Our data halls link newer switches with LC ports to older panels with SC ports. We need a ready-made duplex multimode patch cord, LC at one end and SC at the other.

1. Volume: 500,000 cords a year.
2. Carry one signal each way over 50/125 multimode fibre, transmitter to receiver, with at least 4 m between the plugs.
3. LC end: IEC 61754-20 ports, 6.25 mm apart. Plug frame 4.42 to 4.52 mm square, catch 8.6 ± 0.1 mm behind its front, ferrule 1.249 mm, contact force 5 to 6 N.
4. SC end: IEC 61754-4 adapters, 12.7 mm apart. Plug body 8.89 to 8.99 by 7.29 to 7.39 mm, ferrule 2.499 mm, contact force 7.8 to 11.8 N.
5. Each of the four plugs must go in and out alone, because paired ports aren't always side by side.
6. Plugs come out by hand from the aisle, without tools, with the neighbours left in. A finger should need no more than 15 N. Nothing may snag when a plug is drawn back through other cords.
7. Each plug holds a 50 N pull on its cord, and the pull must bypass the glass.
8. Loss of 0.3 dB at most for each connection, still held after 500 matings.
9. Rack doors close in front of the ports: each plug with its strain relief may be 65 mm long at most.
10. The cord ships in a flat bag 200 mm square, with no bend under 30 mm radius and all polished ends covered.
11. Indoor use, -10 to 50 °C, ordinary room humidity. The jacket must be low-smoke and halogen-free, the plug bodies flame-retardant.
12. Each leg needs a place near its plug for a printed A or B.

The designer's answer:

**What the ports and the pull demand**

The standards fix the plug faces, so the freedom lies behind them. Three load cases size the parts:
- A 50 N pull on one cord. The ferrule spring adds to it inside the plug: about 56 N in an LC plug and 59 N in an SC plug.
- Release of an LC plug by one finger, in a row where neighbours stand 6.25 mm apart.
- A side pull on the cord just behind a plug.

**Two legs that part and coil**

1. *Zipcord.* I use two 2.4 mm legs joined by a web. A round two-fibre cable would need a breakout piece at each end; a zipcord is simply split. Each leg holds a 0.9 mm buffered fibre and aramid yarn in an LSZH jacket. There are no duplex clips, so each plug moves alone.

2. *Coiled on edge.* Laid flat, the outer leg would run 2π × 2.4 = 15 mm further than the inner one on every turn, and the pair would pucker. On edge, both legs run the same length. Nine turns at a mean radius of 79 mm give 2π × 79 × 9 = 4,470 mm in a coil about 181 mm across.

3. *Crossing and marks.* The leg marked A at one end is B at the other. A soft PVC sleeve, 5.5 mm across and 4.5 mm long, sits on each leg for the print. Its bore is 0.05 mm under the cord, so it stays where it is pushed.

**Keeping glass against glass**

4. *Floating ferrules.* Each zirconia ferrule is pressed into a brass flange that a spring holds on a seat in the housing. A fixed ferrule would turn every length error into a gap or a hard blow. The flanges are hexagonal, so the ferrules can't turn.

5. *Springs.* Taking 70 GPa for the shear modulus of stainless wire:
   - LC: 0.35 mm wire, nine active coils, 1.58 N/mm. Mated, it is 3.4 to 3.6 mm short of its free length: 5.4 to 5.7 N.
   - SC: 0.5 mm wire, six active coils, 4.15 N/mm × 2.2 mm = 9.1 N.

   The flanges can move back 0.9 and 1.0 mm before they meet a solid stop. A PTFE tube behind each flange keeps epoxy off the spring.

**An LC latch that bends and also props**

6. *Two-part body.* The flange is 3.23 mm over its corners and can't enter through the 3.1 mm nose bore, so it goes in from behind. A rear body then closes the housing and backs the spring. Its barbs snap into side windows; a slit in the socket's roof lets the walls spread.

7. *Latch leaf.* The ears must sink about 0.9 mm. They lie 3.3 mm from the middle of the leaf, so 16 degrees does it. With a leaf 0.75 mm thick and 4.1 mm long, the mean strain is 0.75 × 0.28 / (2 × 4.1) = 2.6%. A pull on the cord pushes the same leaf endwise: 56 N / (3.3 × 0.75) = 23 MPa. A thinner leaf bends more easily but buckles sooner.

8. *Resin.* The standard's outline leaves socket walls of about 0.5 mm. Flame-retardant PA6 fills them and bears the latch's strain; glass-filled PBT would crack there. PA6 takes up water, so I size it for its softer state in room air and for 0.5 to 0.8% of swelling.

9. *Trigger.* A bare latch leaves a 2.9 mm gap under its tip, which would hook a 2.4 mm cord. A sprung trigger on the rear body covers the tip and moves the finger's place back from the port. A pad stops the latch just past release.

**An SC sleeve that frees the adapter's hooks**

10. *Sleeve and inner housing.* The adapter's hooks drop 0.6 mm behind ridges on the inner housing, so a pull on the cord only loads them. A pull on the outer sleeve slides it back 2.0 mm, and its ramps lift the hooks by 0.9 mm. The inner housing barely flexes and is glass-filled PBT. The sleeve has tongues that snap over barbs, and walls down to 0.43 mm, so it is PA6. With 0.5 degree of draft, the edges of its top and bottom would stand only 7.26 to 7.28 mm apart in room air, and the port needs 7.29 mm. They have 0.05 degree, which will do because the resin shrinks away from the mould there.

**Taking the pull past the fibre**

11. *Crimps.* Yarn is crimped on a metal post in each plug. In the LC plug the post is moulded into the rear body, and one stepped aluminium ring grips yarn and jacket. In the SC plug a brass stopper carries the post, an aluminium sleeve grips the yarn and a brass ring the jacket. At all four ends the jacket is squeezed by a quarter.

12. *Boots.* TPE boots with crossed slots spread a side bend. They end 49 mm (LC) and 56.5 mm (SC) behind the plug's front.

**Making 500,000 a year**

- Housings and SC sleeve: injection moulded. Halves part sideways and cores draw along the axis, so windows open sideways and long bores have 0.5 degree of draft.
- LC rear body: moulded over its post, whose grooves key it in the plastic.
- Boots: moulded on a core pin that leaves at the wide front end. Caps: a straight pull.
- Flanges, LC post and SC stopper: turned brass, nickel plated; flanges and stopper come from hexagon bar, so nothing is milled.
- LC crimp ring and SC crimp sleeve: turned from ductile aluminium. SC jacket ring and markers: cut from tube; the markers are then pad-printed, half with A and half with B.
- Springs: coiled stainless wire.
- Bought: cord, ferrules, PTFE tubes, shrink tubes.

**Building from the cord outwards**

1. Cut and coil the cord; split the web at both ends.
2. Thread on markers (each leg gets an A at one end and a B at the other), boots, shrink tubes, rings and crimp sleeves.
3. Press ferrules into flanges; push on the PTFE tubes.
4. Strip each leg; thread on the rear body or stopper, then the spring.
5. Inject epoxy, insert the fibre, cure and cleave.
6. Snap on the housings.
7. Crimp yarn and jacket, shrink the tubes, push the boots home.
8. Polish and inspect.
9. Snap on the SC sleeves, measure loss, check polarity, fit the caps.

**Check against the brief**

1. Volume: not shown. The processes suit it, but cavities, cycle times and stations for two million plugs a year have to be worked out.
2. Length and crossing: met; 4.47 m in the coil alone.
3. LC face: met at nominal size only. The 4.47 mm frame swells to 4.51 mm at most, the catch to 8.67 mm, which leaves the moulder 0.01 and 0.03 mm. They must be moulded at about 4.44 and 8.55 mm instead. Contact force 5.4 to 5.7 N, to be tested.
4. SC face: met at nominal size. The width is 8.9 mm as moulded and up to 8.97 mm in room air. The height, right across, is 7.29 to 7.30 mm as moulded and 7.33 to 7.36 mm in room air. That leaves 0.02 and 0.03 mm for moulding tolerance, still to be agreed with the moulder. In adapters 12.7 mm apart, the sleeves clear each other by 3.7 mm. Contact force 9.1 N, to be tested.
5. Separate plugs: met; no clip joins them. How far the web must be split is still to be asked of the buyer.
6. Release: no tools needed. The LC plug is widest at its boot, about 5.7 mm over the crimp, which leaves 0.55 mm to its neighbour. The trigger covers the latch's tip; snagging is to be tested. Finger force to be tested; I estimate 4 N, and 9 N when the resin is dry. The trigger would fold at about 17 N.
7. 50 N pull: missed in the LC plug at 50 °C. I estimate that its leaf buckles at 64 N against 56 N at room temperature, and by 50 °C PA6 loses more than that eighth of its stiffness. A proof pull of 75 N would fail even at room temperature. Before release, the latch needs a stiffer leaf, worked out together with its strain; then both kinds of plug are to be tested.
8. Loss and 500 matings: to be tested. Latch and trigger work close to their elastic limit, so the peak strain at their roots has to be worked out first.
9. Length: met; 50.8 mm (LC) and 58.0 mm (SC) over the ferrule tips.
10. Packing: the bag is met as drawn, with a coil 181 mm across. The bend limit is met in the coil, but missed where the loose legs turn into it; the tightest bend, just behind an SC boot, is well under 30 mm. Before release, the plugs must be laid anew, so that every leg turns in at 30 mm or more. The SC boots end about 27 mm short of the coil's line, where a quarter turn needs at least 30 mm, and the LC legs must climb over the coil as they turn; a layout that gives both more room has to be worked out. Covered ends are met: each of the four plugs has a soft cap over its ferrule. Without caps, the SC ends would have to be cleaned before use.
11. Environment: LSZH jacket and V0 plug bodies met; temperature range to be tested.
12. Marks: met; a marker printed A or B sits behind each boot.

The model doesn't have these changes yet: it still has the LC housing's 4.47 and 8.6 mm, its 0.75 mm leaf, and the tight bends where the loose legs turn into the coil.

design.py (build123d, millimetres) builds the pieces and their assembly, and ends with product, the parts list, where each made piece names the folder of its shop programs.

FILE: design.py
"""LC to SC duplex multimode patch cord.

Plug pieces share their plug's frame: Z runs from the plug's front toward the cord, +Y is the side of latch or key.
Round outlines are lists of (diameter, z).
"""
from math import cos, radians, sin, sqrt, tan

from build123d import *


DRAFT, EDGE, SLIT_R = 0.5, 0.2, 0.7
UP = (Align.CENTER, Align.CENTER, Align.MIN)
FLATS = Rot(Z=30)  # turns two flats of a hexagon toward a plug's sides

# Zipcord, 4.7 m and about 45 g, coiled on edge; its yarn and the web between its legs are left out
CORD_D, COIL_R, TURNS, COIL_AT = 2.4, 68.8, 9, (-0.6, -1.0)
JACKET_BORE, BUFFER_D, FIBRE_D = 1.8, 0.9, 0.125
JACKET_CRIMPED = 0.75 * (CORD_D - JACKET_BORE)  # both its walls, squeezed by a quarter between a tail and its crimp
YARN_ROOM, TAIL_LEAD = 0.3, 0.6  # between a post's end and its crimp; the cone that enters the jacket
MARKER_D, MARKER_L = 5.5, 4.5
MARKER_BORE = CORD_D - 0.05  # soft PVC, which slides on by hand and stays

# LC housing: plug face of IEC 61754-20
LC_RESIN = "PA6 V0"
LC_FRAME, LC_FRAME_R, LC_FRAME_L = 4.47, 0.4, 12.1
LC_NOSE_BORE, LC_NOSE_DEPTH, LC_CATCH, LC_TIP = 3.1, 3.1, 8.6, -1.8
LC_ROOT_W, LC_ARM_W, LC_EARS_W = 3.3, 2.3, 4.3
LC_ROOT_FROM, LC_ROOT_TOP = 1.6, 3.4
LEAF_FROM, LEAF_ANGLE, LEAF_L, LEAF_T = 3.2, 8, 4.1, 0.75
LATCH_AT, LATCH_ANGLE, LATCH_L, LATCH_T, LATCH_END_T, LATCH_SWING = (7.4, 3.5), 15, 6.5, 1.5, 1.15, 16
EAR_T, EAR_LEAD = 1.0, 1.0  # the ears are thicker than the leaf, to bear a pull on the cord, and ramp up from its top
LC_WINDOW_Z, LC_WINDOW_L, LC_WINDOW_H = 8.9, 1.2, 1.9
LC_DIMPLE_Z, LC_DIMPLE_D, LC_DIMPLE_DEPTH = 5.1, 1.2, 0.1
LC_GATE_AT, LC_GATE_D, LC_GATE_DEPTH = (-1.2, 3.8), 1.2, 0.4  # (y, z) of a pocket that keeps the gate's stub off the port's wall
LC_THROAT, LC_POCKET, LC_POCKET_R, LC_POCKET_FROM, LC_SLIT, LC_PLAY = 1.7, 3.4, 0.15, 5.2, 1.8, 0.1

# LC ferrule, flange and spring (5.4 to 5.7 N when mated, 0.3 to 0.5 back)
LC_FERRULE_D, LC_FERRULE_L, LC_BEVEL, LC_TRAVEL = 1.249, 6.5, 0.45, 0.9
LC_SEAT, LC_SEAT_BORE, LC_HEX, LC_CONE_D = 3.4, 1.238, 2.8, 1.8
LC_STEM_D, LC_STEM_TO, LC_GUIDE_L = 1.65, 8.6, 15
LC_SPRING_D, LC_WIRE, LC_COILS, LC_SPRING_FREE, LC_SPRING_FROM, LC_SPRING_TO = 2.45, 0.35, 9, 10.3, 5.6, 12.8

LC_BLOCK, LC_BLOCK_R, LC_BLOCK_FROM, LC_BLOCK_TO = 5.6, 0.9, 14.4, 19.8
TRIGGER_T, TRIGGER_L, TRIGGER_ANGLE, TRIGGER_KNEE, TRIGGER_RIBS, TRIGGER_SWING = 0.6, 4.5, 43, 3.0, 4, 18.5
TRIGGER_PAD = [(16.4, 6.3), (15.2, 7.2), (14.2, 7.5), (12.8, 7.5), (12.8, 6.3), (13.1, 6.35), (13.6, 6.8), (14.3, 6.8), (15.6, 5.45)]
RELIEF_FROM, RELIEF_FLOOR, RELIEF_R, TRIGGER_FOOT_T, TRIGGER_KNEE_R = 18.2, 2.0, 0.4, 0.75, 1.0
TRIGGER_W, TRIGGER_FOOT_W, TRIGGER_TAPER_FROM, LATCH_STOP_FROM = 2.0, 5.0, 14.2, 13.4
LC_NOSE_FROM, LC_SPRING_BORE, LC_BARB, LC_BARB_LOW = LC_SPRING_FROM + LC_TRAVEL, 2.6, 0.48, 0.25

# LC post, crimp ring and shrink tube
LC_POST_D, LC_POST_BORE, LC_POST_FLOOR, LC_POST_TO = 3.0, 1.8, 25.1, 25.9
LC_GROOVES, GROOVE_W, GROOVE_DEPTH, LC_KNURL = (14.0, 18.0, 22.6, 24.2), 0.8, 0.2, (15.2, 17.6)
LC_TAIL_D, LC_TAIL_BORE, LC_TAIL_TO = 1.9, 1.25, 29.0
LC_RING_FROM, LC_RING_STEP = 21.9, 26.7
LC_RING_D, LC_RING_BORE, LC_NECK_D, LC_NECK_BORE = 3.9, 3.2, 3.4, 2.7  # before crimping
SHRINK_WALL, SHRINK_GRIP, SHRINK_TO = 0.2, 0.06, 47

# LC boot and dust cap
LC_BOOT_D, LC_BOOT_TAPER, LC_BOOT_END_D, LC_BOOT_TO = 5.5, 27, 4.7, 49
SLOT_PITCH, LC_SLOT_FROM, LC_SLOTS, LC_SLOT_W, LC_SLOT_WEB = 2.5, 37.2, 4, 0.8, 2.2
CAP_D, CAP_L, CAP_RIM_D, CAP_RIM_L = 3.8, 3.9, 4.7, 1.1
CAP_SPIGOT_D, CAP_SPIGOT_L, CAP_BORE, CAP_MOUTH, CAP_FLOOR, CAP_PULL = 2.9, 2.2, 1.0, 1.4, -2.7, 6
LC_BOOT_BORE, BOOT_GRIP, BOOT_LEAD = 3.0, 0.3, 0.5

SC_SLEEVE_RESIN = "PA6 V0"
SC_W, SC_H, SC_R, SC_L, SC_LEAD_L, SC_LEAD = 8.9, 7.3, 0.6, 25.5, 1.6, 0.75
SC_DRAFT = 0.05  # on top and bottom, which must keep their height right across and shrink away from the mould
SC_KEY_Z, SC_KEY_L, SC_KEY_W, SC_KEY_H = 7.3, 5.0, 1.8, 0.9
SC_TAPER_FROM, SC_GRIP_FROM, SC_COLLAR_FROM, SC_WAIST_W = 12, 15.3, 21.3, 8.3
SC_RIBS, SC_RIB_PITCH, SC_RIB_W, SC_RIB_H = 6, 1.0, 0.8, 0.2
SC_WINDOW_FROM, SC_WINDOW_TO, SC_WINDOW_H, SC_CHANNEL_H = 2.4, 9.8, 4.1, 5.5
SC_RAMP = [(0, 3.6), (1.6, 4.4), (4.0, 4.4), (5.6, 3.5), (8.0, 3.5)]  # (z, x); it lifts the adapter's hooks by 0.9
SC_BRIDGE = 3.55  # x of the bridge between the ramps, 0.15 under a lifted hook's tooth
SC_STROKE, SC_PLAY, SC_TONGUE_H, SC_TONGUE_TO, SC_LUG, SC_LUG_L = 2.0, 0.2, 2.5, 16.2, 0.35, 1.5

# SC inner housing: nose bore and catch of IEC 61754-4; behind its closed nose, two arms spread over the stopper's collar
SC_RESIN = "PBT-GF30 V0"
SC_INNER_H, SC_NOSE_W, SC_NECK_W, SC_INNER_W = 5.8, 5.9, 5.6, 6.8
SC_INNER_FROM, SC_CATCH, SC_NECK_L, SC_SHOULDER, SC_INNER_TO = 0.5, 5.8, 2.6, 10.5, 18.5
SC_RIDGE_L, SC_RIDGE_H = 1.2, 3.8
SC_NOSE_BORE, SC_THROAT, SC_POCKET_D, SC_POCKET_FROM = 4.8, 3.0, 4.25, 8.5
SC_SLIT, SC_SLIT_FROM, SC_SNAP_H, SC_BARB = 3.0, 6.8, 4.3, 0.3

# SC ferrule, flange, spring (9.1 N when mated, 0.3 back) and stopper
SC_FERRULE_D, SC_FERRULE_L, SC_BEVEL, SC_TIP, SC_TRAVEL = 2.499, 10.5, 0.8, -1.5, 1.0
SC_SEAT, SC_SEAT_BORE, SC_HEX, SC_CONE_D = 6.5, 2.487, 3.5, 3.4
SC_STEM_D, SC_STEM_TO, SC_GUIDE_L = 2.1, 12.5, 9
SC_SPRING_D, SC_WIRE, SC_COILS, SC_SPRING_FREE, SC_SPRING_FROM, SC_SPRING_TO = 3.3, 0.5, 6, 7.9, 9.6, 15.6
SC_STOPPER_FROM, SC_STOPPER_D, SC_SPRING_BORE = SC_SPRING_FROM + SC_TRAVEL, 4.2, 3.5
SC_SNAP_HEX, SC_SNAP_D, SC_SNAP_FROM, SC_SNAP_TO = 5.1, 5.6, 15.6, 17
SC_POST_D, SC_POST_BORE, SC_POST_TO = 4.0, 2.3, 23.5

# Both flanges float in a hexagon, have a lead-in for the ferrule, and end in a barb whose cone opens the guide tube
FLANGE_BORE, FLANGE_FLOAT, SEAT_LEAD = 1.0, 0.15, 0.1
SPIGOT_D, SPIGOT_L, BARB_D, BARB_L, BARB_TIP_D = 1.35, 1.5, 1.45, 0.5, 1.15
GUIDE_BORE, GUIDE_WALL = 1.25, 0.1

# SC crimp sleeve and jacket ring; the tail slides over the cord
SC_CRIMP_FROM, SC_CRIMP_STEP, SC_TAIL_FROM, SC_TAIL_TO = 19.7, 24.7, 25.5, 28.7
SC_TAIL_D, SC_TAIL_BORE = 3.2, 2.5
SC_RING_SEAT = SC_TAIL_D + JACKET_CRIMPED
SC_CRIMP_D, SC_CRIMP_BORE, SC_RING_D, SC_RING_BORE, SC_RING_L = 5.1, 4.4, 4.5, 4.0, 3.5  # before crimping

# SC boot
SC_BOOT_D, SC_BOOT_TAPER, SC_BOOT_END_D, SC_BOOT_TO = 6.0, 35, 3.7, 56.5
SC_SLOT_FROM, SC_SLOTS, SC_SLOT_W, SC_SLOT_WEB = 31.5, 10, 1.0, 2.2
SC_BOOT_BORE, SC_BOOT_THROAT = 2.6, 3.3
SC_BOOT_SHANK = 5.7  # it swells to 6 on the crimp, and still clears the sleeve

# SC dust cap
SC_CAP_D, SC_CAP_RIM_D, SC_CAP_RIM_L, SC_CAP_FROM, SC_CAP_FLOOR = 5.5, 6.6, 1.1, -4.0, -2.4
SC_CAP_SPIGOT_D, SC_CAP_TO, SC_CAP_BORE, SC_CAP_MOUTH = 4.4, 3.0, 2.3, 2.8

# How it lies: each plug's front, heading toward the cord and rise; each leg's way to the coil; markers behind the boots
LC_POSES = [((-7, 1.2, 2.65), 153.7, 5), ((-20, -15.4, 2.65), 135.5, 5)]
SC_POSES = [((39.5, -15.1, 3.9), 93.5, 0), ((26.2, -16.2, 3.9), 85.4, 0)]
LC_WAYS = [[(-56.8, 27, 7.5), (-62.8, 35.7, 8), (-64.7, 50.3, 8.5), (-61.4, 62, 9), (-50.2, 74.4, 8.5), (-27.8, 85.2, 5.9)],
           [(-62.5, 29, 7.9), (-67, 39.8, 7.3), (-67.4, 52, 6.6), (-62, 64, 6.3), (-50, 75, 5.7), (-25, 86, 2.7)]]
SC_WAYS = [[(32.4, 53.1, 3.3), (21.1, 63.5, 1.7)], [(25.6, 54.3, 3.8), (13.3, 63.4, 3.7)]]
LC_MARKERS, SC_MARKERS = (6.8, 12.6), (12, 15.8)


def flare(length):
    """What the draft adds to a width over this length."""
    return 2 * length * tan(radians(DRAFT))


def crimped(d, bore, onto):
    """Outside diameter of a tube after its bore is closed down."""
    return sqrt(d * d - bore * bore + onto * onto)


def turned(*outline):
    with BuildPart() as body:
        with BuildSketch(Plane.XZ):
            Polygon([(d / 2, z) for d, z in outline], align=None)
        revolve(axis=Axis.Z)
    return body.part


def core(*outline):
    """A round solid that is closed at both ends."""
    return turned((0, outline[0][1]), *outline, (0, outline[-1][1]))


def tube(d, bore, start, end):
    return turned((bore, start), (d, start), (d, end), (bore, end))


def hexagon(flats, start, end):
    with BuildPart() as prism:
        with BuildSketch(Plane.XY.offset(start)):
            RegularPolygon(flats / 2, 6, major_radius=False)
        extrude(amount=end - start)
    return prism.part


def slit(width, start, end):
    """Its outline in Z and X: it widens by the draft, and its closed end is rounded so that it doesn't tear."""
    front, rear = width / 2, (width + flare(end - start)) / 2
    with BuildSketch() as outline:
        Polygon((start, -front), (end, -rear), (end, rear), (start, front), align=None)
        fillet(outline.vertices().group_by(Axis.X)[0], SLIT_R)
    return outline.sketch


def drill_point(d, bore):
    """Length of the cone that a 140 degree drill leaves ahead of a smaller bore."""
    return (d - bore) / 2 * tan(radians(20))


def make_marker():
    return tube(MARKER_D, MARKER_BORE, -MARKER_L / 2, MARKER_L / 2)


def make_ferrule(d, tip, length, bevel):
    end, slope = tip + length, 2 * tan(radians(30))
    return turned((FIBRE_D, tip), (d - slope * bevel, tip), (d, tip + bevel), (d, end - SEAT_LEAD), (d - slope * SEAT_LEAD, end),
                  (BUFFER_D, end), (FIBRE_D, end - BUFFER_D))


def make_flange(flats, cone_d, front, seat_bore, floor, shoulder, stem_d, stem_to):
    """Of hexagon bar: a cone that the spring holds on the housing's seat, a stem that guides the spring, and the barb."""
    end, corners = stem_to + SPIGOT_L, flats / cos(radians(30)) + EDGE
    with BuildPart() as flange:
        add(core((cone_d, front), (corners, front + (corners - cone_d) / 2), (corners, shoulder), (stem_d, shoulder), (stem_d, stem_to),
                 (SPIGOT_D, stem_to), (SPIGOT_D, end - BARB_L), (BARB_D, end - BARB_L), (BARB_TIP_D, end)))
        add(hexagon(flats, front, end), mode=Mode.INTERSECT)
        add(core((seat_bore + 2 * SEAT_LEAD, front), (seat_bore, front + SEAT_LEAD), (seat_bore, floor), (FLANGE_BORE, floor), (FLANGE_BORE, end)), mode=Mode.SUBTRACT)
    return flange.part


def sheath(wall, *inside):
    """A thin tube that follows what it covers."""
    return turned(*inside, *[(d + 2 * wall, z) for d, z in inside[::-1]])


def make_guide_tube(length):
    """As fitted: tight on spigot and barb, and its own size behind them."""
    neck, crest, barb = SPIGOT_D - 0.02, BARB_D - 0.02, SPIGOT_L - BARB_L
    cone = BARB_L * (crest - GUIDE_BORE) / (BARB_D - BARB_TIP_D)
    return sheath(GUIDE_WALL, (neck, 0), (neck, barb - EDGE), (crest, barb), (GUIDE_BORE, barb + cone), (GUIDE_BORE, length))


def make_spring(d, wire, length):
    return tube(d, d - 2 * wire, 0, length)


def slotted_boot(body, room, first, count, width, web, planes):
    """Pairs of bending slots, each pair a quarter turn from the one before."""
    with BuildPart() as boot:
        add(body)
        add(room, mode=Mode.SUBTRACT)
        for k in range(count):
            with BuildSketch(planes[k % 2]):
                with Locations([(first + k * SLOT_PITCH, side * web * 1.5) for side in (1, -1)]):
                    SlotOverall(2 * web, width, rotation=90)
            extrude(amount=2 * web, both=True, mode=Mode.SUBTRACT)
    return boot.part


def lc_nose_room():
    return core((LC_NOSE_BORE + flare(LC_NOSE_DEPTH), 0), (LC_NOSE_BORE, LC_NOSE_DEPTH), (LC_THROAT, LC_NOSE_DEPTH), (LC_THROAT, LC_SEAT - (LC_CONE_D - LC_THROAT) / 2))


def lc_socket(start, end, play=0):
    """The square socket with the slit in its roof, which lets it spread over the barbs; less the play, the nose and key that fill both."""
    with BuildPart() as socket:
        for z in (start, end):
            side = LC_POCKET + flare(z - LC_POCKET_FROM) - play
            with BuildSketch(Plane.XY.offset(z)):
                RectangleRounded(side, side, LC_POCKET_R)
        loft()
        with BuildSketch(Plane.ZX):
            add(slit(LC_SLIT - play, start, end))
        extrude(amount=LC_FRAME / 2)
    return socket.part


def lc_pocket_room():
    with BuildPart() as room:
        add(FLATS * hexagon(LC_HEX + FLANGE_FLOAT, 0, LC_POCKET_FROM))  # it keys the flange, and ends in a cone that centres it
        cone = [(d, LC_SEAT + (d - LC_CONE_D) / 2) for d in (LC_THROAT, LC_POCKET)]
        add(core(*cone, (LC_POCKET, LC_POCKET_FROM)), mode=Mode.INTERSECT)
        add(lc_socket(LC_POCKET_FROM, LC_FRAME_L))
    return room.part


def make_lc_housing():
    leaf, catch = Location((LEAF_FROM, LC_ROOT_TOP), LEAF_ANGLE), Plane.YZ.offset(LC_CATCH)
    top, under = (EAR_T - LEAF_T) / 2, -(EAR_T + LEAF_T) / 2
    with BuildPart() as housing:
        with BuildSketch():
            RectangleRounded(LC_FRAME, LC_FRAME, LC_FRAME_R)
        extrude(amount=LC_FRAME_L)
        with BuildSketch(Plane.ZY) as root:  # root and spring leaf of the latch, which is also the strut from root to ears
            with Locations((LC_ROOT_FROM, LC_FRAME / 2)):
                Rectangle(LEAF_FROM - LC_ROOT_FROM, LC_ROOT_TOP - LC_FRAME / 2, align=Align.MIN)
            chamfer(root.vertices().group_by(Axis.X)[0].sort_by(Axis.Y)[-1], 2 * EDGE)
            with Locations(leaf):
                Polygon((-EDGE, -LEAF_T), (LEAF_L + 1, -LEAF_T), (LEAF_L + 1, 0), (-EDGE, 0), align=None)
            fillet(root.vertices().sort_by_distance((LEAF_FROM, LC_ROOT_TOP - LEAF_T))[0], 2 * EDGE)
        extrude(amount=LC_ROOT_W / 2, both=True)
        with BuildSketch(Plane.ZY):  # ears, with a lead-in, cut square at the catch
            with Locations(leaf):
                Polygon((LEAF_L, under), (LC_CATCH, under), (LC_CATCH, top), (LEAF_L + EAR_LEAD, top), (LEAF_L, 0), align=None)
            split(bisect_by=catch, keep=Keep.BOTTOM)
        extrude(amount=LC_EARS_W / 2, both=True)
        with BuildSketch(Plane.ZY):  # arm
            with Locations(Location(LATCH_AT, LATCH_ANGLE)):
                Polygon((0, 0), (LATCH_L, 0), (LATCH_L + EDGE, EDGE), (LATCH_L + EDGE, LATCH_END_T), (1.1, LATCH_T), (0, 2 * EDGE), align=None)
        extrude(amount=LC_ARM_W / 2, both=True)
        add([lc_nose_room(), lc_pocket_room()], mode=Mode.SUBTRACT)
        with BuildSketch(Plane.ZY):
            with Locations((LC_WINDOW_Z, 0)):
                RectangleRounded(LC_WINDOW_L, LC_WINDOW_H, EDGE)
        extrude(amount=LC_FRAME / 2, both=True, mode=Mode.SUBTRACT)
        with Locations([(side * LC_FRAME / 2, 0, LC_DIMPLE_Z) for side in (1, -1)]):
            Cylinder(LC_DIMPLE_D / 2, 2 * LC_DIMPLE_DEPTH, rotation=(0, 90, 0), mode=Mode.SUBTRACT)
        with Locations((LC_FRAME / 2, *LC_GATE_AT)):
            Cylinder(LC_GATE_D / 2, 2 * LC_GATE_DEPTH, rotation=(0, 90, 0), mode=Mode.SUBTRACT)
    return housing.part


def lc_spring_room():
    return core((LC_SPRING_BORE + flare(LC_SPRING_TO - LC_NOSE_FROM), LC_NOSE_FROM), (LC_SPRING_BORE, LC_SPRING_TO))


def lc_trigger():
    """A leaf that narrows from its foot to the crest of the ribbed pad; the pad's nose lies over the latch."""
    leaf, slope = Location((LC_BLOCK_TO, TRIGGER_KNEE), 180 - TRIGGER_ANGLE), radians(TRIGGER_ANGLE)
    inside = (TRIGGER_FOOT_T - TRIGGER_T * sin(slope)) / cos(slope)
    knee, top, under, hollow = ((leaf * Pos(p)).position for p in ((0, 0), (TRIGGER_L, 0), (TRIGGER_L, TRIGGER_T), (inside, TRIGGER_T)))
    root, bed = (hollow.X, RELIEF_FLOOR), RELIEF_FLOOR - EDGE
    with BuildPart() as trigger:
        with BuildSketch(Plane.ZY) as side:
            Polygon((LC_BLOCK_TO, bed), knee, top, *TRIGGER_PAD, under, hollow, root, (RELIEF_FROM, RELIEF_FLOOR), (RELIEF_FROM, bed), align=None)
            for corner, radius in ((root, RELIEF_R), (hollow, TRIGGER_KNEE_R), (knee, TRIGGER_KNEE_R)):
                fillet(side.vertices().sort_by_distance(corner)[0], radius)
            pad = Edge.make_line(*TRIGGER_PAD[:2])
            with Locations([pad @ ((k + 0.5) / TRIGGER_RIBS) for k in range(TRIGGER_RIBS)]):
                Circle(0.15)
        extrude(amount=TRIGGER_FOOT_W / 2, both=True)
        with BuildSketch(Plane.ZX):
            Polygon((0, 0), (LC_BLOCK_TO, 0), (LC_BLOCK_TO, TRIGGER_FOOT_W / 2), (hollow.X, TRIGGER_FOOT_W / 2), (TRIGGER_TAPER_FROM, TRIGGER_W / 2), (0, TRIGGER_W / 2), align=None)
            mirror(about=Plane.XZ)
        extrude(amount=2 * LC_BLOCK, mode=Mode.INTERSECT)
    return trigger.part


def lc_barbs():
    """They fill the windows, and are lower toward the floor, where the housing's walls give least."""
    catch, half = LC_WINDOW_Z + LC_WINDOW_L / 2, (LC_WINDOW_H - LC_PLAY) / 2
    wall = (LC_POCKET + flare(catch - LC_POCKET_FROM)) / 2
    with BuildPart() as barbs:
        with BuildSketch(Plane.ZY):
            with Locations((LC_WINDOW_Z, 0)):
                RectangleRounded(LC_WINDOW_L, 2 * half, EDGE)
        extrude(amount=wall + LC_BARB, both=True)
        with BuildSketch(Plane.ZX):
            Polygon((catch - LC_WINDOW_L, 0), (catch, 0), (catch, wall + LC_BARB), (catch - 2 * EDGE, wall + LC_BARB), (catch - LC_WINDOW_L, wall - LC_PLAY), align=None)
            mirror(about=Plane.XZ)
        extrude(amount=half, both=True, mode=Mode.INTERSECT)
        with BuildSketch():
            Polygon((0, -half), (wall + LC_BARB_LOW, -half), (wall + LC_BARB, 0), (wall + LC_BARB, half), (0, half), align=None)
            mirror(about=Plane.YZ)
        extrude(amount=catch, mode=Mode.INTERSECT)
    return barbs.part

def make_lc_rear_body():
    neck = LC_FRAME_L + LC_PLAY  # short of the housing, so that the barbs can click in
    with BuildPart() as body:
        for size, radius, start, edge in ((LC_BLOCK, LC_BLOCK_R, LC_BLOCK_FROM, 0.3), (LC_FRAME, LC_FRAME_R, neck, EDGE / 2)):  # block and neck
            with BuildSketch(Plane.XY.offset(start)):
                RectangleRounded(size, size, radius)
            extrude(amount=LC_BLOCK_TO - start)
            chamfer(body.edges().group_by(Axis.Z)[0], edge)
        add(lc_socket(LC_POCKET_FROM + LC_PLAY, neck + EDGE, LC_PLAY))  # nose, whose end stops the flange; its key runs on to shut the slit
        Box(LC_FRAME, LC_POCKET + LC_PLAY, LC_NOSE_FROM, align=UP, mode=Mode.SUBTRACT)
        add(lc_barbs())
        with Locations((0, 0, LATCH_STOP_FROM)):  # stops the latch just after its ears have sunk below its root
            Box(LC_ARM_W, LC_BLOCK / 2, RELIEF_FROM - LATCH_STOP_FROM, align=(Align.CENTER, Align.MIN, Align.MIN))
        with Locations((0, RELIEF_FLOOR, RELIEF_FROM)):
            Box(LC_BLOCK, LC_BLOCK, LC_BLOCK, align=(Align.CENTER, Align.MIN, Align.MIN), mode=Mode.SUBTRACT)
        add(lc_trigger())
        add([lc_spring_room(), lc_post_body()], mode=Mode.SUBTRACT)
    return body.part


def lc_post_body():
    """Grooves hold it in the plastic and under the crimp, and a knurl against turning; the tail goes inside the jacket."""
    with BuildPart() as post:
        add(core((LC_POST_D, LC_SPRING_TO), (LC_POST_D, LC_POST_TO - EDGE), (LC_POST_D - 2 * EDGE, LC_POST_TO),
                 (LC_TAIL_D, LC_POST_TO), (LC_TAIL_D, LC_TAIL_TO - TAIL_LEAD), (LC_TAIL_D - TAIL_LEAD / 2, LC_TAIL_TO)))
        add([tube(LC_POST_D, LC_POST_D - 2 * GROOVE_DEPTH, z, z + GROOVE_W) for z in LC_GROOVES], mode=Mode.SUBTRACT)
    return post.part


def make_lc_post():
    with BuildPart() as post:
        add(lc_post_body())
        add(core((LC_POST_BORE, LC_SPRING_TO), (LC_POST_BORE, LC_POST_FLOOR), (LC_TAIL_BORE, LC_POST_FLOOR + drill_point(LC_POST_BORE, LC_TAIL_BORE)),
                 (LC_TAIL_BORE, LC_TAIL_TO)), mode=Mode.SUBTRACT)
    return post.part


LC_FLANGE = (LC_HEX, LC_CONE_D, LC_SEAT, LC_SEAT_BORE, LC_TIP + LC_FERRULE_L, LC_SPRING_FROM, LC_STEM_D, LC_STEM_TO)
SC_FLANGE = (SC_HEX, SC_CONE_D, SC_SEAT, SC_SEAT_BORE, SC_TIP + SC_FERRULE_L, SC_SPRING_FROM, SC_STEM_D, SC_STEM_TO)


def make_lc_flange():
    return make_flange(*LC_FLANGE)


def make_lc_crimp_ring(bore=LC_POST_D, neck_bore=LC_TAIL_D + JACKET_CRIMPED):
    """The barrel is crimped over yarn and post, the neck over jacket and tail."""
    d, neck, floor = crimped(LC_RING_D, LC_RING_BORE, bore), crimped(LC_NECK_D, LC_NECK_BORE, neck_bore), LC_POST_TO + YARN_ROOM
    return turned((bore, LC_RING_FROM), (d, LC_RING_FROM), (d, LC_RING_STEP), (neck, LC_RING_STEP), (neck, LC_TAIL_TO),
                  (neck_bore, LC_TAIL_TO), (neck_bore, floor + drill_point(LC_RING_BORE, LC_NECK_BORE)), (bore, floor))


def make_shrink_tube():
    neck = crimped(LC_NECK_D, LC_NECK_BORE, LC_TAIL_D + JACKET_CRIMPED) - SHRINK_GRIP
    return sheath(SHRINK_WALL, (neck, LC_RING_STEP), (neck, LC_TAIL_TO), (CORD_D, LC_TAIL_TO + 1), (CORD_D, SHRINK_TO))


def lc_boot_room():
    """The boot closes again in front of the crimp ring, whose edge holds it."""
    seat = crimped(LC_RING_D, LC_RING_BORE, LC_POST_D) - BOOT_GRIP
    return core((seat + 2 * EDGE, LC_BLOCK_TO), (seat, LC_BLOCK_TO + BOOT_LEAD), (seat, LC_RING_STEP), (LC_BOOT_BORE, LC_BOOT_TO))


def make_lc_boot():
    body = core((LC_BOOT_D, LC_BLOCK_TO), (LC_BOOT_D, LC_BOOT_TAPER), (LC_BOOT_END_D, LC_BOOT_TO - EDGE), (LC_BOOT_END_D - 2 * EDGE, LC_BOOT_TO))
    return slotted_boot(body, lc_boot_room(), LC_SLOT_FROM, LC_SLOTS, LC_SLOT_W, LC_SLOT_WEB, (Plane.ZX, Plane.ZY))


def make_lc_dust_cap():
    with BuildPart() as cap:
        with Locations((0, 0, -CAP_L)):
            Cylinder(CAP_RIM_D / 2, CAP_RIM_L, align=UP)
        fillet(cap.edges().filter_by(GeomType.CIRCLE), 2 * EDGE)
        add(core((CAP_D, CAP_RIM_L - CAP_L), (CAP_D - flare(CAP_L), 0), (CAP_SPIGOT_D, 0), (CAP_SPIGOT_D - flare(CAP_SPIGOT_L), CAP_SPIGOT_L)))
        bore = core((CAP_BORE, CAP_FLOOR), (CAP_BORE + flare(-CAP_FLOOR), 0), (CAP_MOUTH, CAP_SPIGOT_L))  # its deep end stretches over the ferrule
        add(bore, mode=Mode.SUBTRACT)
    return cap.part


def sc_sleeve_room(width, end):
    """From the inner step, which ends the sleeve's stroke, to one of its ends."""
    step = SC_SHOULDER - SC_STROKE
    with BuildPart() as room:
        for z in (step, end):
            play = SC_PLAY + flare(abs(z - step))
            with BuildSketch(Plane.XY.offset(z)):
                RectangleRounded(width + play, SC_INNER_H + play, SC_R)
        loft()
    return room.part


def sc_sleeve_rooms():
    start, d = SC_INNER_TO - SC_STROKE, SC_BOOT_D + SC_PLAY
    relief = core((SC_INNER_H, start - 1), (d, start), (d + flare(SC_L - start), SC_L))  # for the boot
    lug, foot = SC_INNER_W / 2 - SC_LUG, SC_WINDOW_TO + SC_LUG_L
    with BuildPart() as rear:
        add([sc_sleeve_room(SC_INNER_W, SC_L), relief])
        with BuildSketch(Plane.ZX):  # a lug with a lead-in inside each tongue
            Polygon((0, lug), (foot - 1, lug), (foot, lug + 0.5), (0, lug + 0.5), align=None)
            mirror(about=Plane.XZ)
        extrude(amount=SC_TONGUE_H / 2, both=True, mode=Mode.SUBTRACT)
    return [sc_sleeve_room(SC_NOSE_W, 0), rear.part]


def sc_section(z, width, height):
    """The sleeve's outline, drafted away from its middle."""
    x, y = width / 2, (height - width * tan(radians(SC_DRAFT))) / 2
    with BuildSketch(Plane.XY.offset(z)) as section:
        Polygon((x, y), (0, height / 2), (-x, y), (-x, -y), (0, -height / 2), (x, -y), align=None)
        fillet([v for v in section.vertices() if abs(v.X) > 1], SC_R)
    return section.sketch


def make_sc_sleeve():
    waist, crest, collar = (SC_WAIST_W, SC_H), (SC_WAIST_W + 2 * SC_RIB_H, SC_H + 2 * SC_RIB_H), (SC_W, SC_H + 2 * SC_RIB_H)
    rib = [(0, waist), (SC_RIB_H, crest), (SC_RIB_W - SC_RIB_H, crest), (SC_RIB_W, waist)]
    rows = [(0, (SC_W - 2 * SC_LEAD, SC_H)), (SC_LEAD_L, (SC_W, SC_H)), (SC_TAPER_FROM, (SC_W, SC_H)),
            *[(SC_GRIP_FROM + k * SC_RIB_PITCH + z, size) for k in range(SC_RIBS) for z, size in rib],
            (SC_COLLAR_FROM, waist), (SC_COLLAR_FROM + SC_RIB_W, collar), (SC_L - 2 * EDGE, collar), (SC_L, waist)]
    with BuildPart() as sleeve:
        loft([sc_section(z, *size) for z, size in rows], ruled=True)
        with BuildSketch(Plane.ZX):  # key
            with Locations((SC_KEY_Z, 0)):
                SlotOverall(SC_KEY_L, SC_KEY_W)
        extrude(amount=SC_H / 2 + SC_KEY_H)
        chamfer(sleeve.edges().group_by(Axis.Y)[-1], EDGE)
        add(sc_sleeve_rooms(), mode=Mode.SUBTRACT)
        with BuildSketch(Plane.ZX):  # channels and windows for the adapter's hooks
            Polygon(*SC_RAMP, (SC_RAMP[-1][0], SC_W), (0, SC_W), align=None)
            mirror(about=Plane.XZ)
        extrude(amount=SC_CHANNEL_H / 2, both=True, mode=Mode.SUBTRACT)
        with BuildSketch(Plane.ZX):  # the lane of each hook's tooth runs out to the front over a sunk bridge
            Polygon((0, SC_BRIDGE - EDGE / 2), (EDGE, SC_BRIDGE), (SC_WINDOW_FROM - 2 * EDGE, SC_BRIDGE), (SC_WINDOW_FROM, SC_BRIDGE - EDGE),
                    (SC_WINDOW_FROM, SC_W), (0, SC_W), align=None)
            mirror(about=Plane.XZ)
        extrude(amount=SC_WINDOW_H / 2, both=True, mode=Mode.SUBTRACT)
        with BuildSketch(Plane.ZY):  # two slots leave a tongue behind each window, whose lug rides over a barb and then pushes on it
            with Locations((SC_WINDOW_FROM, 0)):
                Rectangle(SC_WINDOW_TO - SC_WINDOW_FROM, SC_WINDOW_H, align=(Align.MIN, Align.CENTER))
            with Locations([(SC_TONGUE_TO, side * (SC_WINDOW_H + SC_TONGUE_H) / 4) for side in (1, -1)]):
                SlotOverall(SC_TONGUE_TO - SC_WINDOW_FROM, (SC_WINDOW_H - SC_TONGUE_H) / 2, align=(Align.MAX, Align.CENTER))
        extrude(amount=SC_W, both=True, mode=Mode.SUBTRACT)
    return sleeve.part


def sc_nose_room():
    return core((SC_NOSE_BORE + flare(SC_CATCH - SC_INNER_FROM), SC_INNER_FROM), (SC_NOSE_BORE, SC_CATCH), (SC_THROAT, SC_CATCH), (SC_THROAT, SC_SEAT))


def sc_pocket_room():
    """Hexagon for the flange, bore for the stopper, slits between the arms, and a mouth that squares up the stopper's collar."""
    with BuildPart() as room:
        add(FLATS * hexagon(SC_HEX + FLANGE_FLOAT, SC_SEAT, SC_POCKET_FROM))
        add(core((SC_POCKET_D, SC_POCKET_FROM), (SC_POCKET_D + flare(SC_INNER_TO - SC_POCKET_FROM), SC_INNER_TO)))
        with BuildSketch(Plane.ZX):
            add(slit(SC_SLIT, SC_SLIT_FROM, SC_INNER_TO))
        extrude(amount=SC_INNER_H / 2, both=True)
        with Locations((0, 0, SC_SNAP_FROM)):
            Box(SC_SNAP_HEX - 2 * SC_BARB, SC_SNAP_H, SC_INNER_TO - SC_SNAP_FROM, align=UP)
    return room.part


def make_sc_inner_housing():
    track = SC_INNER_W / 2 - SC_LUG - SC_PLAY / 2
    with BuildPart() as housing:
        for width, start, end in ((SC_NOSE_W, SC_INNER_FROM, SC_SHOULDER), (SC_INNER_W, SC_SHOULDER, SC_INNER_TO)):
            with BuildSketch(Plane.XY.offset(start)):
                RectangleRounded(width, SC_INNER_H, SC_R)
            extrude(amount=end - start)
        for catch, height in ((SC_CATCH, SC_RIDGE_H), (SC_WINDOW_TO, SC_TONGUE_H)):  # ridges for the adapter's hooks, barbs for the sleeve's lugs
            with BuildSketch(Plane.ZX):
                Polygon((catch - SC_RIDGE_L, SC_NOSE_W / 2), (catch, SC_NOSE_W / 2), (catch, SC_INNER_W / 2), (catch - 2 * EDGE, SC_INNER_W / 2), align=None)
                mirror(about=Plane.XZ)
            extrude(amount=height / 2, both=True)
        with Locations([(side * (SC_NECK_W + 1) / 2, 0, SC_CATCH) for side in (1, -1)]):  # necks, where the hooks drop in
            Box(1, SC_WINDOW_H, SC_NECK_L, align=UP, mode=Mode.SUBTRACT)
        with Locations([(side * (track + 0.5), 0, SC_WINDOW_TO) for side in (1, -1)]):  # tracks, where the lugs slide
            Box(1, SC_TONGUE_H + 2 * SC_PLAY, SC_LUG_L + SC_STROKE + SC_PLAY, align=UP, mode=Mode.SUBTRACT)
        add([sc_nose_room(), sc_pocket_room()], mode=Mode.SUBTRACT)
        with Locations((0, 0, SC_SNAP_FROM)):  # windows for the stopper's collar
            Box(SC_INNER_W, SC_SNAP_H, SC_SNAP_TO - SC_SNAP_FROM, align=UP, mode=Mode.SUBTRACT)
    return housing.part


def make_sc_flange():
    return make_flange(*SC_FLANGE)


def make_sc_stopper():
    """Of hexagon bar: spring pocket, a collar that snaps in on any two flats and can't turn, and a post that is knurled for the yarn."""
    with BuildPart() as stopper:
        add(core((SC_STOPPER_D - EDGE, SC_STOPPER_FROM), (SC_STOPPER_D, SC_STOPPER_FROM + EDGE), (SC_STOPPER_D, SC_SNAP_FROM),
                 (SC_SNAP_D, SC_SNAP_TO - EDGE), (SC_SNAP_D, SC_SNAP_TO), (SC_POST_D, SC_SNAP_TO), (SC_POST_D, SC_POST_TO - EDGE),
                 (SC_POST_D - 2 * EDGE, SC_POST_TO)))
        add(hexagon(SC_SNAP_HEX, SC_STOPPER_FROM, SC_POST_TO), mode=Mode.INTERSECT)
        Cylinder(SC_POST_BORE / 2, SC_POST_TO, align=UP, mode=Mode.SUBTRACT)
        Cylinder(SC_SPRING_BORE / 2, SC_SPRING_TO, align=UP, mode=Mode.SUBTRACT)
    return stopper.part


def make_sc_crimp_sleeve(bore=SC_POST_D):
    """The barrel is crimped over yarn and post, a cone leads the yarn into it, and the jacket's slit end is laid over the tail."""
    d, floor = crimped(SC_CRIMP_D, SC_CRIMP_BORE, bore), SC_POST_TO + YARN_ROOM
    return turned((bore, SC_CRIMP_FROM), (d, SC_CRIMP_FROM), (d, SC_CRIMP_STEP), (SC_RING_SEAT, SC_CRIMP_STEP), (SC_RING_SEAT, SC_TAIL_FROM),
                  (SC_TAIL_D, SC_TAIL_FROM), (SC_TAIL_D, SC_TAIL_TO - TAIL_LEAD), (SC_TAIL_D - TAIL_LEAD / 2, SC_TAIL_TO), (SC_TAIL_BORE, SC_TAIL_TO),
                  (SC_TAIL_BORE, floor + drill_point(SC_CRIMP_BORE, SC_TAIL_BORE)), (bore, floor))


def make_sc_jacket_ring(bore=SC_RING_SEAT):
    return tube(crimped(SC_RING_D, SC_RING_BORE, bore), bore, SC_CRIMP_STEP, SC_CRIMP_STEP + SC_RING_L)


def sc_boot_room():
    """The boot closes again in front of the crimp sleeve, whose edge holds it."""
    seat = crimped(SC_CRIMP_D, SC_CRIMP_BORE, SC_POST_D) - BOOT_GRIP
    return core((seat + 2 * EDGE, SC_INNER_TO), (seat, SC_INNER_TO + BOOT_LEAD), (seat, SC_CRIMP_STEP + EDGE), (seat - EDGE, SC_TAIL_TO),
                (SC_BOOT_THROAT, SC_TAIL_TO + 1.5), (SC_BOOT_BORE, SC_BOOT_TO))


def make_sc_boot():
    body = core((SC_BOOT_SHANK, SC_INNER_TO), (SC_BOOT_SHANK, SC_CRIMP_STEP), (SC_BOOT_D, SC_L + 0.5), (SC_BOOT_D, SC_BOOT_TAPER), (SC_BOOT_END_D, SC_BOOT_TO))
    return slotted_boot(body, sc_boot_room(), SC_SLOT_FROM, SC_SLOTS, SC_SLOT_W, SC_SLOT_WEB, (Plane.ZY, Plane.ZX))


def make_sc_dust_cap():
    """It reaches through the sleeve's mouth, stops on the inner housing and stretches over the ferrule."""
    rim, narrow = SC_CAP_FROM + SC_CAP_RIM_L, SC_CAP_RIM_D - 4 * EDGE
    with BuildPart() as cap:
        add(core((narrow, SC_CAP_FROM), (SC_CAP_RIM_D, SC_CAP_FROM + 2 * EDGE), (SC_CAP_RIM_D, rim - 2 * EDGE), (narrow, rim),
                 (SC_CAP_D, rim), (SC_CAP_D - flare(SC_INNER_FROM - rim), SC_INNER_FROM),
                 (SC_CAP_SPIGOT_D, SC_INNER_FROM), (SC_CAP_SPIGOT_D - flare(SC_CAP_TO - SC_INNER_FROM), SC_CAP_TO)))
        add(core((SC_CAP_BORE, SC_CAP_FLOOR), (SC_CAP_BORE + flare(SC_INNER_FROM - SC_CAP_FLOOR), SC_INNER_FROM),
                 (SC_CAP_MOUTH, SC_CAP_TO)), mode=Mode.SUBTRACT)
    return cap.part


def lying(front, heading, rise, roll):
    return Pos(front) * Rot(Z=heading) * Rot(Y=90 - rise) * Rot(Z=roll)


LC = [lying(*pose, 0) for pose in LC_POSES]
SC = [lying(*pose, 90) for pose in SC_POSES]


def on(plug, z, y=0):
    """A point of a plug, in the product's frame."""
    return (plug * Pos(0, y, z)).position


def axis(plug):
    return Plane(plug).z_dir


def leg(plug, boot_end, way, joint, heading):
    """The cord's curve from a boot to where it joins the coil."""
    return Spline(on(plug, boot_end), *way, joint, tangents=(axis(plug), (heading, 0, 0)), tangent_scalars=(1, 1))


def strand(lc, sc, z):
    """One half of the zipcord, at height z in the coil: its SC leg, the coil's half turns, and its LC leg."""
    x, y = COIL_AT
    coil = [CenterArc((x, y + k % 2 * CORD_D / 2, z), COIL_R + k * CORD_D / 2, 90 + 180 * k, 180) for k in range(2 * TURNS)]
    return leg(SC[sc], SC_BOOT_TO, SC_WAYS[sc], coil[0] @ 0, -1), coil, leg(LC[lc], LC_BOOT_TO, LC_WAYS[lc], coil[-1] @ 1, 1)

def copies(piece, places, z=0):
    return [place * Pos(Z=z) * piece for place in places]


if __name__ == "__main__":
    strands = {(lc, sc): strand(lc, sc, layer * CORD_D) for lc, sc, layer in ((0, 1, 1.5), (1, 0, 0.5))}  # crossed: A at one end is B at the other
    markers = [curve.location_at(behind / curve.length) for (lc, sc), (sc_leg, _, lc_leg) in strands.items()
               for curve, behind in ((lc_leg, LC_MARKERS[lc]), (sc_leg, SC_MARKERS[sc]))]

    assembly = Compound(children=[
        *copies(make_marker(), markers),  # Marker
        *copies(make_lc_housing(), LC),  # LC housing
        *copies(make_lc_rear_body(), LC),  # LC rear body
        *copies(make_lc_post(), LC),  # LC post
        *copies(make_ferrule(LC_FERRULE_D, LC_TIP, LC_FERRULE_L, LC_BEVEL), LC),  # LC ferrule
        *copies(FLATS * make_lc_flange(), LC),  # LC flange
        *copies(make_guide_tube(LC_GUIDE_L), LC, LC_STEM_TO),  # LC guide tube
        *copies(make_spring(LC_SPRING_D, LC_WIRE, LC_SPRING_TO - LC_SPRING_FROM), LC, LC_SPRING_FROM),  # LC spring
        *copies(make_lc_crimp_ring(), LC),  # LC crimp ring
        *copies(make_shrink_tube(), LC),  # Shrink tube
        *copies(make_lc_boot(), LC),  # LC boot
        *copies(make_lc_dust_cap(), LC),  # LC dust cap
        *copies(make_sc_sleeve(), SC),  # SC sleeve
        *copies(make_sc_inner_housing(), SC),  # SC inner housing
        *copies(make_ferrule(SC_FERRULE_D, SC_TIP, SC_FERRULE_L, SC_BEVEL), SC),  # SC ferrule
        *copies(FLATS * make_sc_flange(), SC),  # SC flange
        *copies(make_guide_tube(SC_GUIDE_L), SC, SC_STEM_TO),  # SC guide tube
        *copies(make_spring(SC_SPRING_D, SC_WIRE, SC_SPRING_TO - SC_SPRING_FROM), SC, SC_SPRING_FROM),  # SC spring
        *copies(FLATS * make_sc_stopper(), SC),  # SC stopper
        *copies(make_sc_crimp_sleeve(), SC),  # SC crimp sleeve
        *copies(make_sc_jacket_ring(), SC),  # SC jacket ring
        *copies(make_sc_boot(), SC),  # SC boot
        *copies(make_sc_dust_cap(), SC),  # SC dust cap
    ])

    bodies, joins, joints, stops, limbs, followers, springs, cables = {"cord": []}, [], [], [], [], [], [], []
    order = [{"put": [f"Marker-{n}" for n in range(1, 5)]}]

    def slide(name, parts, plug, way, travel, **more):
        bodies[name] = parts
        joints.append({"name": name, "type": "slide", "on": "cord", "moves": name, "at": on(plug, 0), "axis": way, "range": [0, travel], **more})

    def put(copy, way, travel):
        return {"put": [copy], "from": way, "travel": travel}

    # Bought zipcord: multimode 50/125 fibre, tight buffer, aramid yarn, LSZH jacket; it ends in the crimps
    for (lc, sc), (sc_leg, coil, lc_leg) in strands.items():
        through = [(on(SC[sc], SC_TAIL_FROM), axis(SC[sc])),
                   *[(curve @ (k / 4), curve % (k / 4)) for curve in (sc_leg, *coil) for k in range(4)],
                   *[(lc_leg @ (k / 10), -(lc_leg % (k / 10))) for k in range(10, -1, -1)],
                   (on(LC[lc], LC_POST_TO), -axis(LC[lc]))]
        cables += [{"d": CORD_D, "finish": "#f2553f plastic", "through": [["cord", *point] for point in through]}]

    # Sprung ferrules; the buffer slides back into the jacket. The epoxy that bonds fibre and buffer in ferrule and flange isn't drawn
    for kind, plugs, housing, back, tip, length, rest, seat, travel, jacket in (
            ("LC", LC, "LC housing", "LC rear body", LC_TIP, LC_FERRULE_L, LC_SPRING_FROM, LC_SPRING_TO, LC_TRAVEL, LC_POST_TO),
            ("SC", SC, "SC inner housing", "SC stopper", SC_TIP, SC_FERRULE_L, SC_SPRING_FROM, SC_SPRING_TO, SC_TRAVEL, SC_TAIL_TO)):
        for n, plug in enumerate(plugs, 1):
            name, way = f"{kind} ferrule {n}", axis(plug)
            ferrule, flange, guide, spring = (f"{kind} {piece}-{n}" for piece in ("ferrule", "flange", "guide tube", "spring"))
            slide(name, [ferrule, flange, guide], plug, way, travel)
            joins += [[ferrule, flange, "press"], [guide, flange, "press"], [f"{housing}-{n}", f"{back}-{n}", "snap"]]
            stops += [{"joint": name, "at": at, "between": [flange, f"{stop}-{n}"]} for at, stop in ((0, housing), (travel, back))]
            springs += [{"copy": spring, "from": [name, on(plug, rest)], "to": ["cord", on(plug, seat)]}]
            cables += [{"d": FIBRE_D, "finish": "clear", "through": [[name, on(plug, tip), way], [name, on(plug, tip + length), way]]},
                       {"d": BUFFER_D, "finish": "white plastic", "through": [[name, on(plug, tip + length), way], ["cord", on(plug, jacket), way]]}]
            order += [{"group": name, "steps": [{"put": [flange]}, put(ferrule, -way, 5), put(guide, way, 5)]}]

    bend = (Location((LEAF_FROM, LC_ROOT_TOP), LEAF_ANGLE) * Pos(LEAF_L / 2, -LEAF_T / 2)).position
    for n, plug in enumerate(LC, 1):
        way, across, latch, trigger = axis(plug), Plane(plug).x_dir, f"latch {n}", f"trigger {n}"
        housing, rear, post, ring, boot, cap = (f"LC {piece}-{n}" for piece in ("housing", "rear body", "post", "crimp ring", "boot", "dust cap"))
        shrink = f"Shrink tube-{n}"
        slide(f"cap {n}", [cap], plug, -way, CAP_PULL, comes_out=True, holds_by=[cap, f"LC ferrule-{n}"])
        joins += [[rear, post, "overmould"], [ring, post, "crimp"], [boot, ring, "press"],
                  [shrink, ring, "press"]]  # shrunk by heat on ring and jacket
        limbs += [{"name": latch, "of": housing, "box": [[-3, LC_FRAME / 2 + EDGE, bend.X], [3, 8, LC_BLOCK_FROM]],
                   "at": on(plug, bend.X, bend.Y), "axis": across, "range": [0, LATCH_SWING]},
                  {"name": trigger, "of": rear, "box": [[-3, TRIGGER_KNEE, LC_FRAME_L], [3, 8, LC_BLOCK_TO]],
                   "at": on(plug, LC_BLOCK_TO - TRIGGER_T, TRIGGER_KNEE), "axis": -across, "range": [0, TRIGGER_SWING]}]
        followers += [{"joint": latch, "between": [latch, trigger], "toward": -1}]
        stops += [{"joint": latch, "at": LATCH_SWING, "between": [latch, rear]}]
        # The rear body is moulded on its post. Boot, tube and ring wait on the cord, and slide up to the plug that is built on its end
        steps = [{"put": [post]}, put(rear, -way, 10), put(f"LC spring-{n}", -way, 10), put(f"@LC ferrule {n}", -way, 22),
                 put(housing, -way, 16), put(ring, way, 6), put(shrink, way, 4)]
        order += [put(boot, -way, 35), {"group": f"LC plug {n}", "steps": steps}, put(f"@LC plug {n}", -way, 29), put(cap, -way, CAP_PULL)]

    # SC plugs: the sleeve pushes the plug in, and slides back to lift the adapter's hooks
    for n, plug in enumerate(SC, 1):
        way = axis(plug)
        sleeve, inner, stopper, crimp, ring, boot, cap = (f"SC {piece}-{n}" for piece in (
            "sleeve", "inner housing", "stopper", "crimp sleeve", "jacket ring", "boot", "dust cap"))
        slide(f"sleeve {n}", [sleeve], plug, way, SC_STROKE, holds_by="hand")
        slide(f"SC cap {n}", [cap], plug, -way, CAP_PULL, comes_out=True, holds_by=[cap, f"SC ferrule-{n}"])
        joins += [[crimp, stopper, "crimp"], [ring, crimp, "crimp"], [boot, crimp, "press"], [sleeve, inner, "snap"]]
        stops += [{"joint": f"sleeve {n}", "at": at, "between": [sleeve, inner]} for at in (0, SC_STROKE)]
        # Boot, ring and crimp sleeve wait on the cord, and slide up to the plug that is built on its end
        steps = [{"put": [stopper]}, put(f"SC spring-{n}", -way, 8), put(f"@SC ferrule {n}", -way, 15), put(inner, -way, 22),
                 put(crimp, way, 6), put(ring, way, 6)]
        order += [put(boot, -way, 40), {"group": f"SC plug {n}", "steps": steps}, put(f"@SC plug {n}", -way, 12), put(sleeve, -way, 29),
                  put(cap, -way, CAP_PULL)]

    def made(name, material, finish, **more):
        return {name: {"folder": name.lower().replace(" ", "_"), "material": material, "finish": finish, **more}}

    def bought(name, what, material, grams, **more):
        return {name: {"bought": what, "material": material, "finish": "white plastic", "grams": grams, **more}}

    def both(seconds, **moves):
        return {"move": {f"{name.replace('_', ' ')} {n}": to for name, to in moves.items() for n in (1, 2)}, "seconds": seconds}

    product = {
        "name": "LC-SC duplex multimode patch cord",
        "yearly": 500000,
        "pieces": {
            **bought("LC ferrule", "zirconia ferrule 1.249 x 6.5, multimode", "ceramic", 0.05),
            **bought("SC ferrule", "zirconia ferrule 2.499 x 10.5, multimode", "ceramic", 0.3),
            **bought("LC guide tube", "PTFE tube 1.45 x 1.25 x 15", "PTFE", 0.013, flexible=True),
            **bought("SC guide tube", "PTFE tube 1.45 x 1.25 x 9", "PTFE", 0.008, flexible=True),
            **bought("Shrink tube", "polyolefin heat-shrink tube 3.5, 2:1", "LDPE", 0.04, flexible=True),  # cross-linked
            **made("Marker", "PVC", "#f4dc50 plastic"),  # two are printed A and two B
            **made("LC housing", LC_RESIN, "#40aaee plastic"),
            **made("LC rear body", LC_RESIN, "#40aaee plastic"),
            **made("LC post", "brass C360", "nickel"),
            **made("LC flange", "brass C360", "nickel"),
            **made("LC spring", "stainless steel 304", "stainless steel"),
            **made("LC crimp ring", "aluminium 6061-T4", "aluminium", set=True),
            **made("LC boot", "TPE", "white plastic"),
            **made("LC dust cap", "TPE", "white plastic"),
            **made("SC sleeve", SC_SLEEVE_RESIN, "#3a8cec plastic"),
            **made("SC inner housing", SC_RESIN, "white plastic"),
            **made("SC flange", "brass C360", "nickel"),
            **made("SC spring", "stainless steel 304", "stainless steel"),
            **made("SC stopper", "brass C360", "nickel"),
            **made("SC crimp sleeve", "aluminium 6061-T4", "aluminium", set=True),
            **made("SC jacket ring", "brass C260", "brass", set=True),
            **made("SC boot", "TPE", "#1557d0 plastic"),
            **made("SC dust cap", "TPE", "white plastic"),
        },
        "bodies": bodies, "joins": joins, "joints": joints, "stops": stops, "limbs": limbs, "followers": followers,
        "springs": springs, "cables": cables, "order": order,
        "tolerances": {f"{kind} flange": {"features": [{"at": [0, 0, seat + 0.5], "d": bore, "size": "H6"}]}  # the ferrules' press fits
                       for kind, seat, bore in (("LC", LC_SEAT, LC_SEAT_BORE), ("SC", SC_SEAT, SC_SEAT_BORE))},
        "show": [both(1.2, cap=CAP_PULL, SC_cap=CAP_PULL),
                 both(1, LC_ferrule=LC_TRAVEL, SC_ferrule=SC_TRAVEL),
                 both(1, trigger=TRIGGER_SWING, sleeve=SC_STROKE),
                 both(0.6, LC_ferrule=0, SC_ferrule=0),
                 both(1, trigger=0, sleeve=0),
                 both(1.2, cap=0, SC_cap=0)],
        "spec": {"mates": [["LC housing-1", "LC plug"], ["SC sleeve-1", "SC plug"]],
                 "swap": {"pull": axis(LC[0]), "grip": "LC rear body-1", "release": "trigger 1", "tools": False},
                 "work": [{"drive": "trigger 1", "by": "finger", "out": "latch 1", "travel": LATCH_SWING}],
                 "loads": [{"on": "LC crimp ring-1", "newtons": 50, "way": axis(LC[0])}, {"on": "SC crimp sleeve-1", "newtons": 50, "way": axis(SC[0])}],
                 "watts": 0},
    }
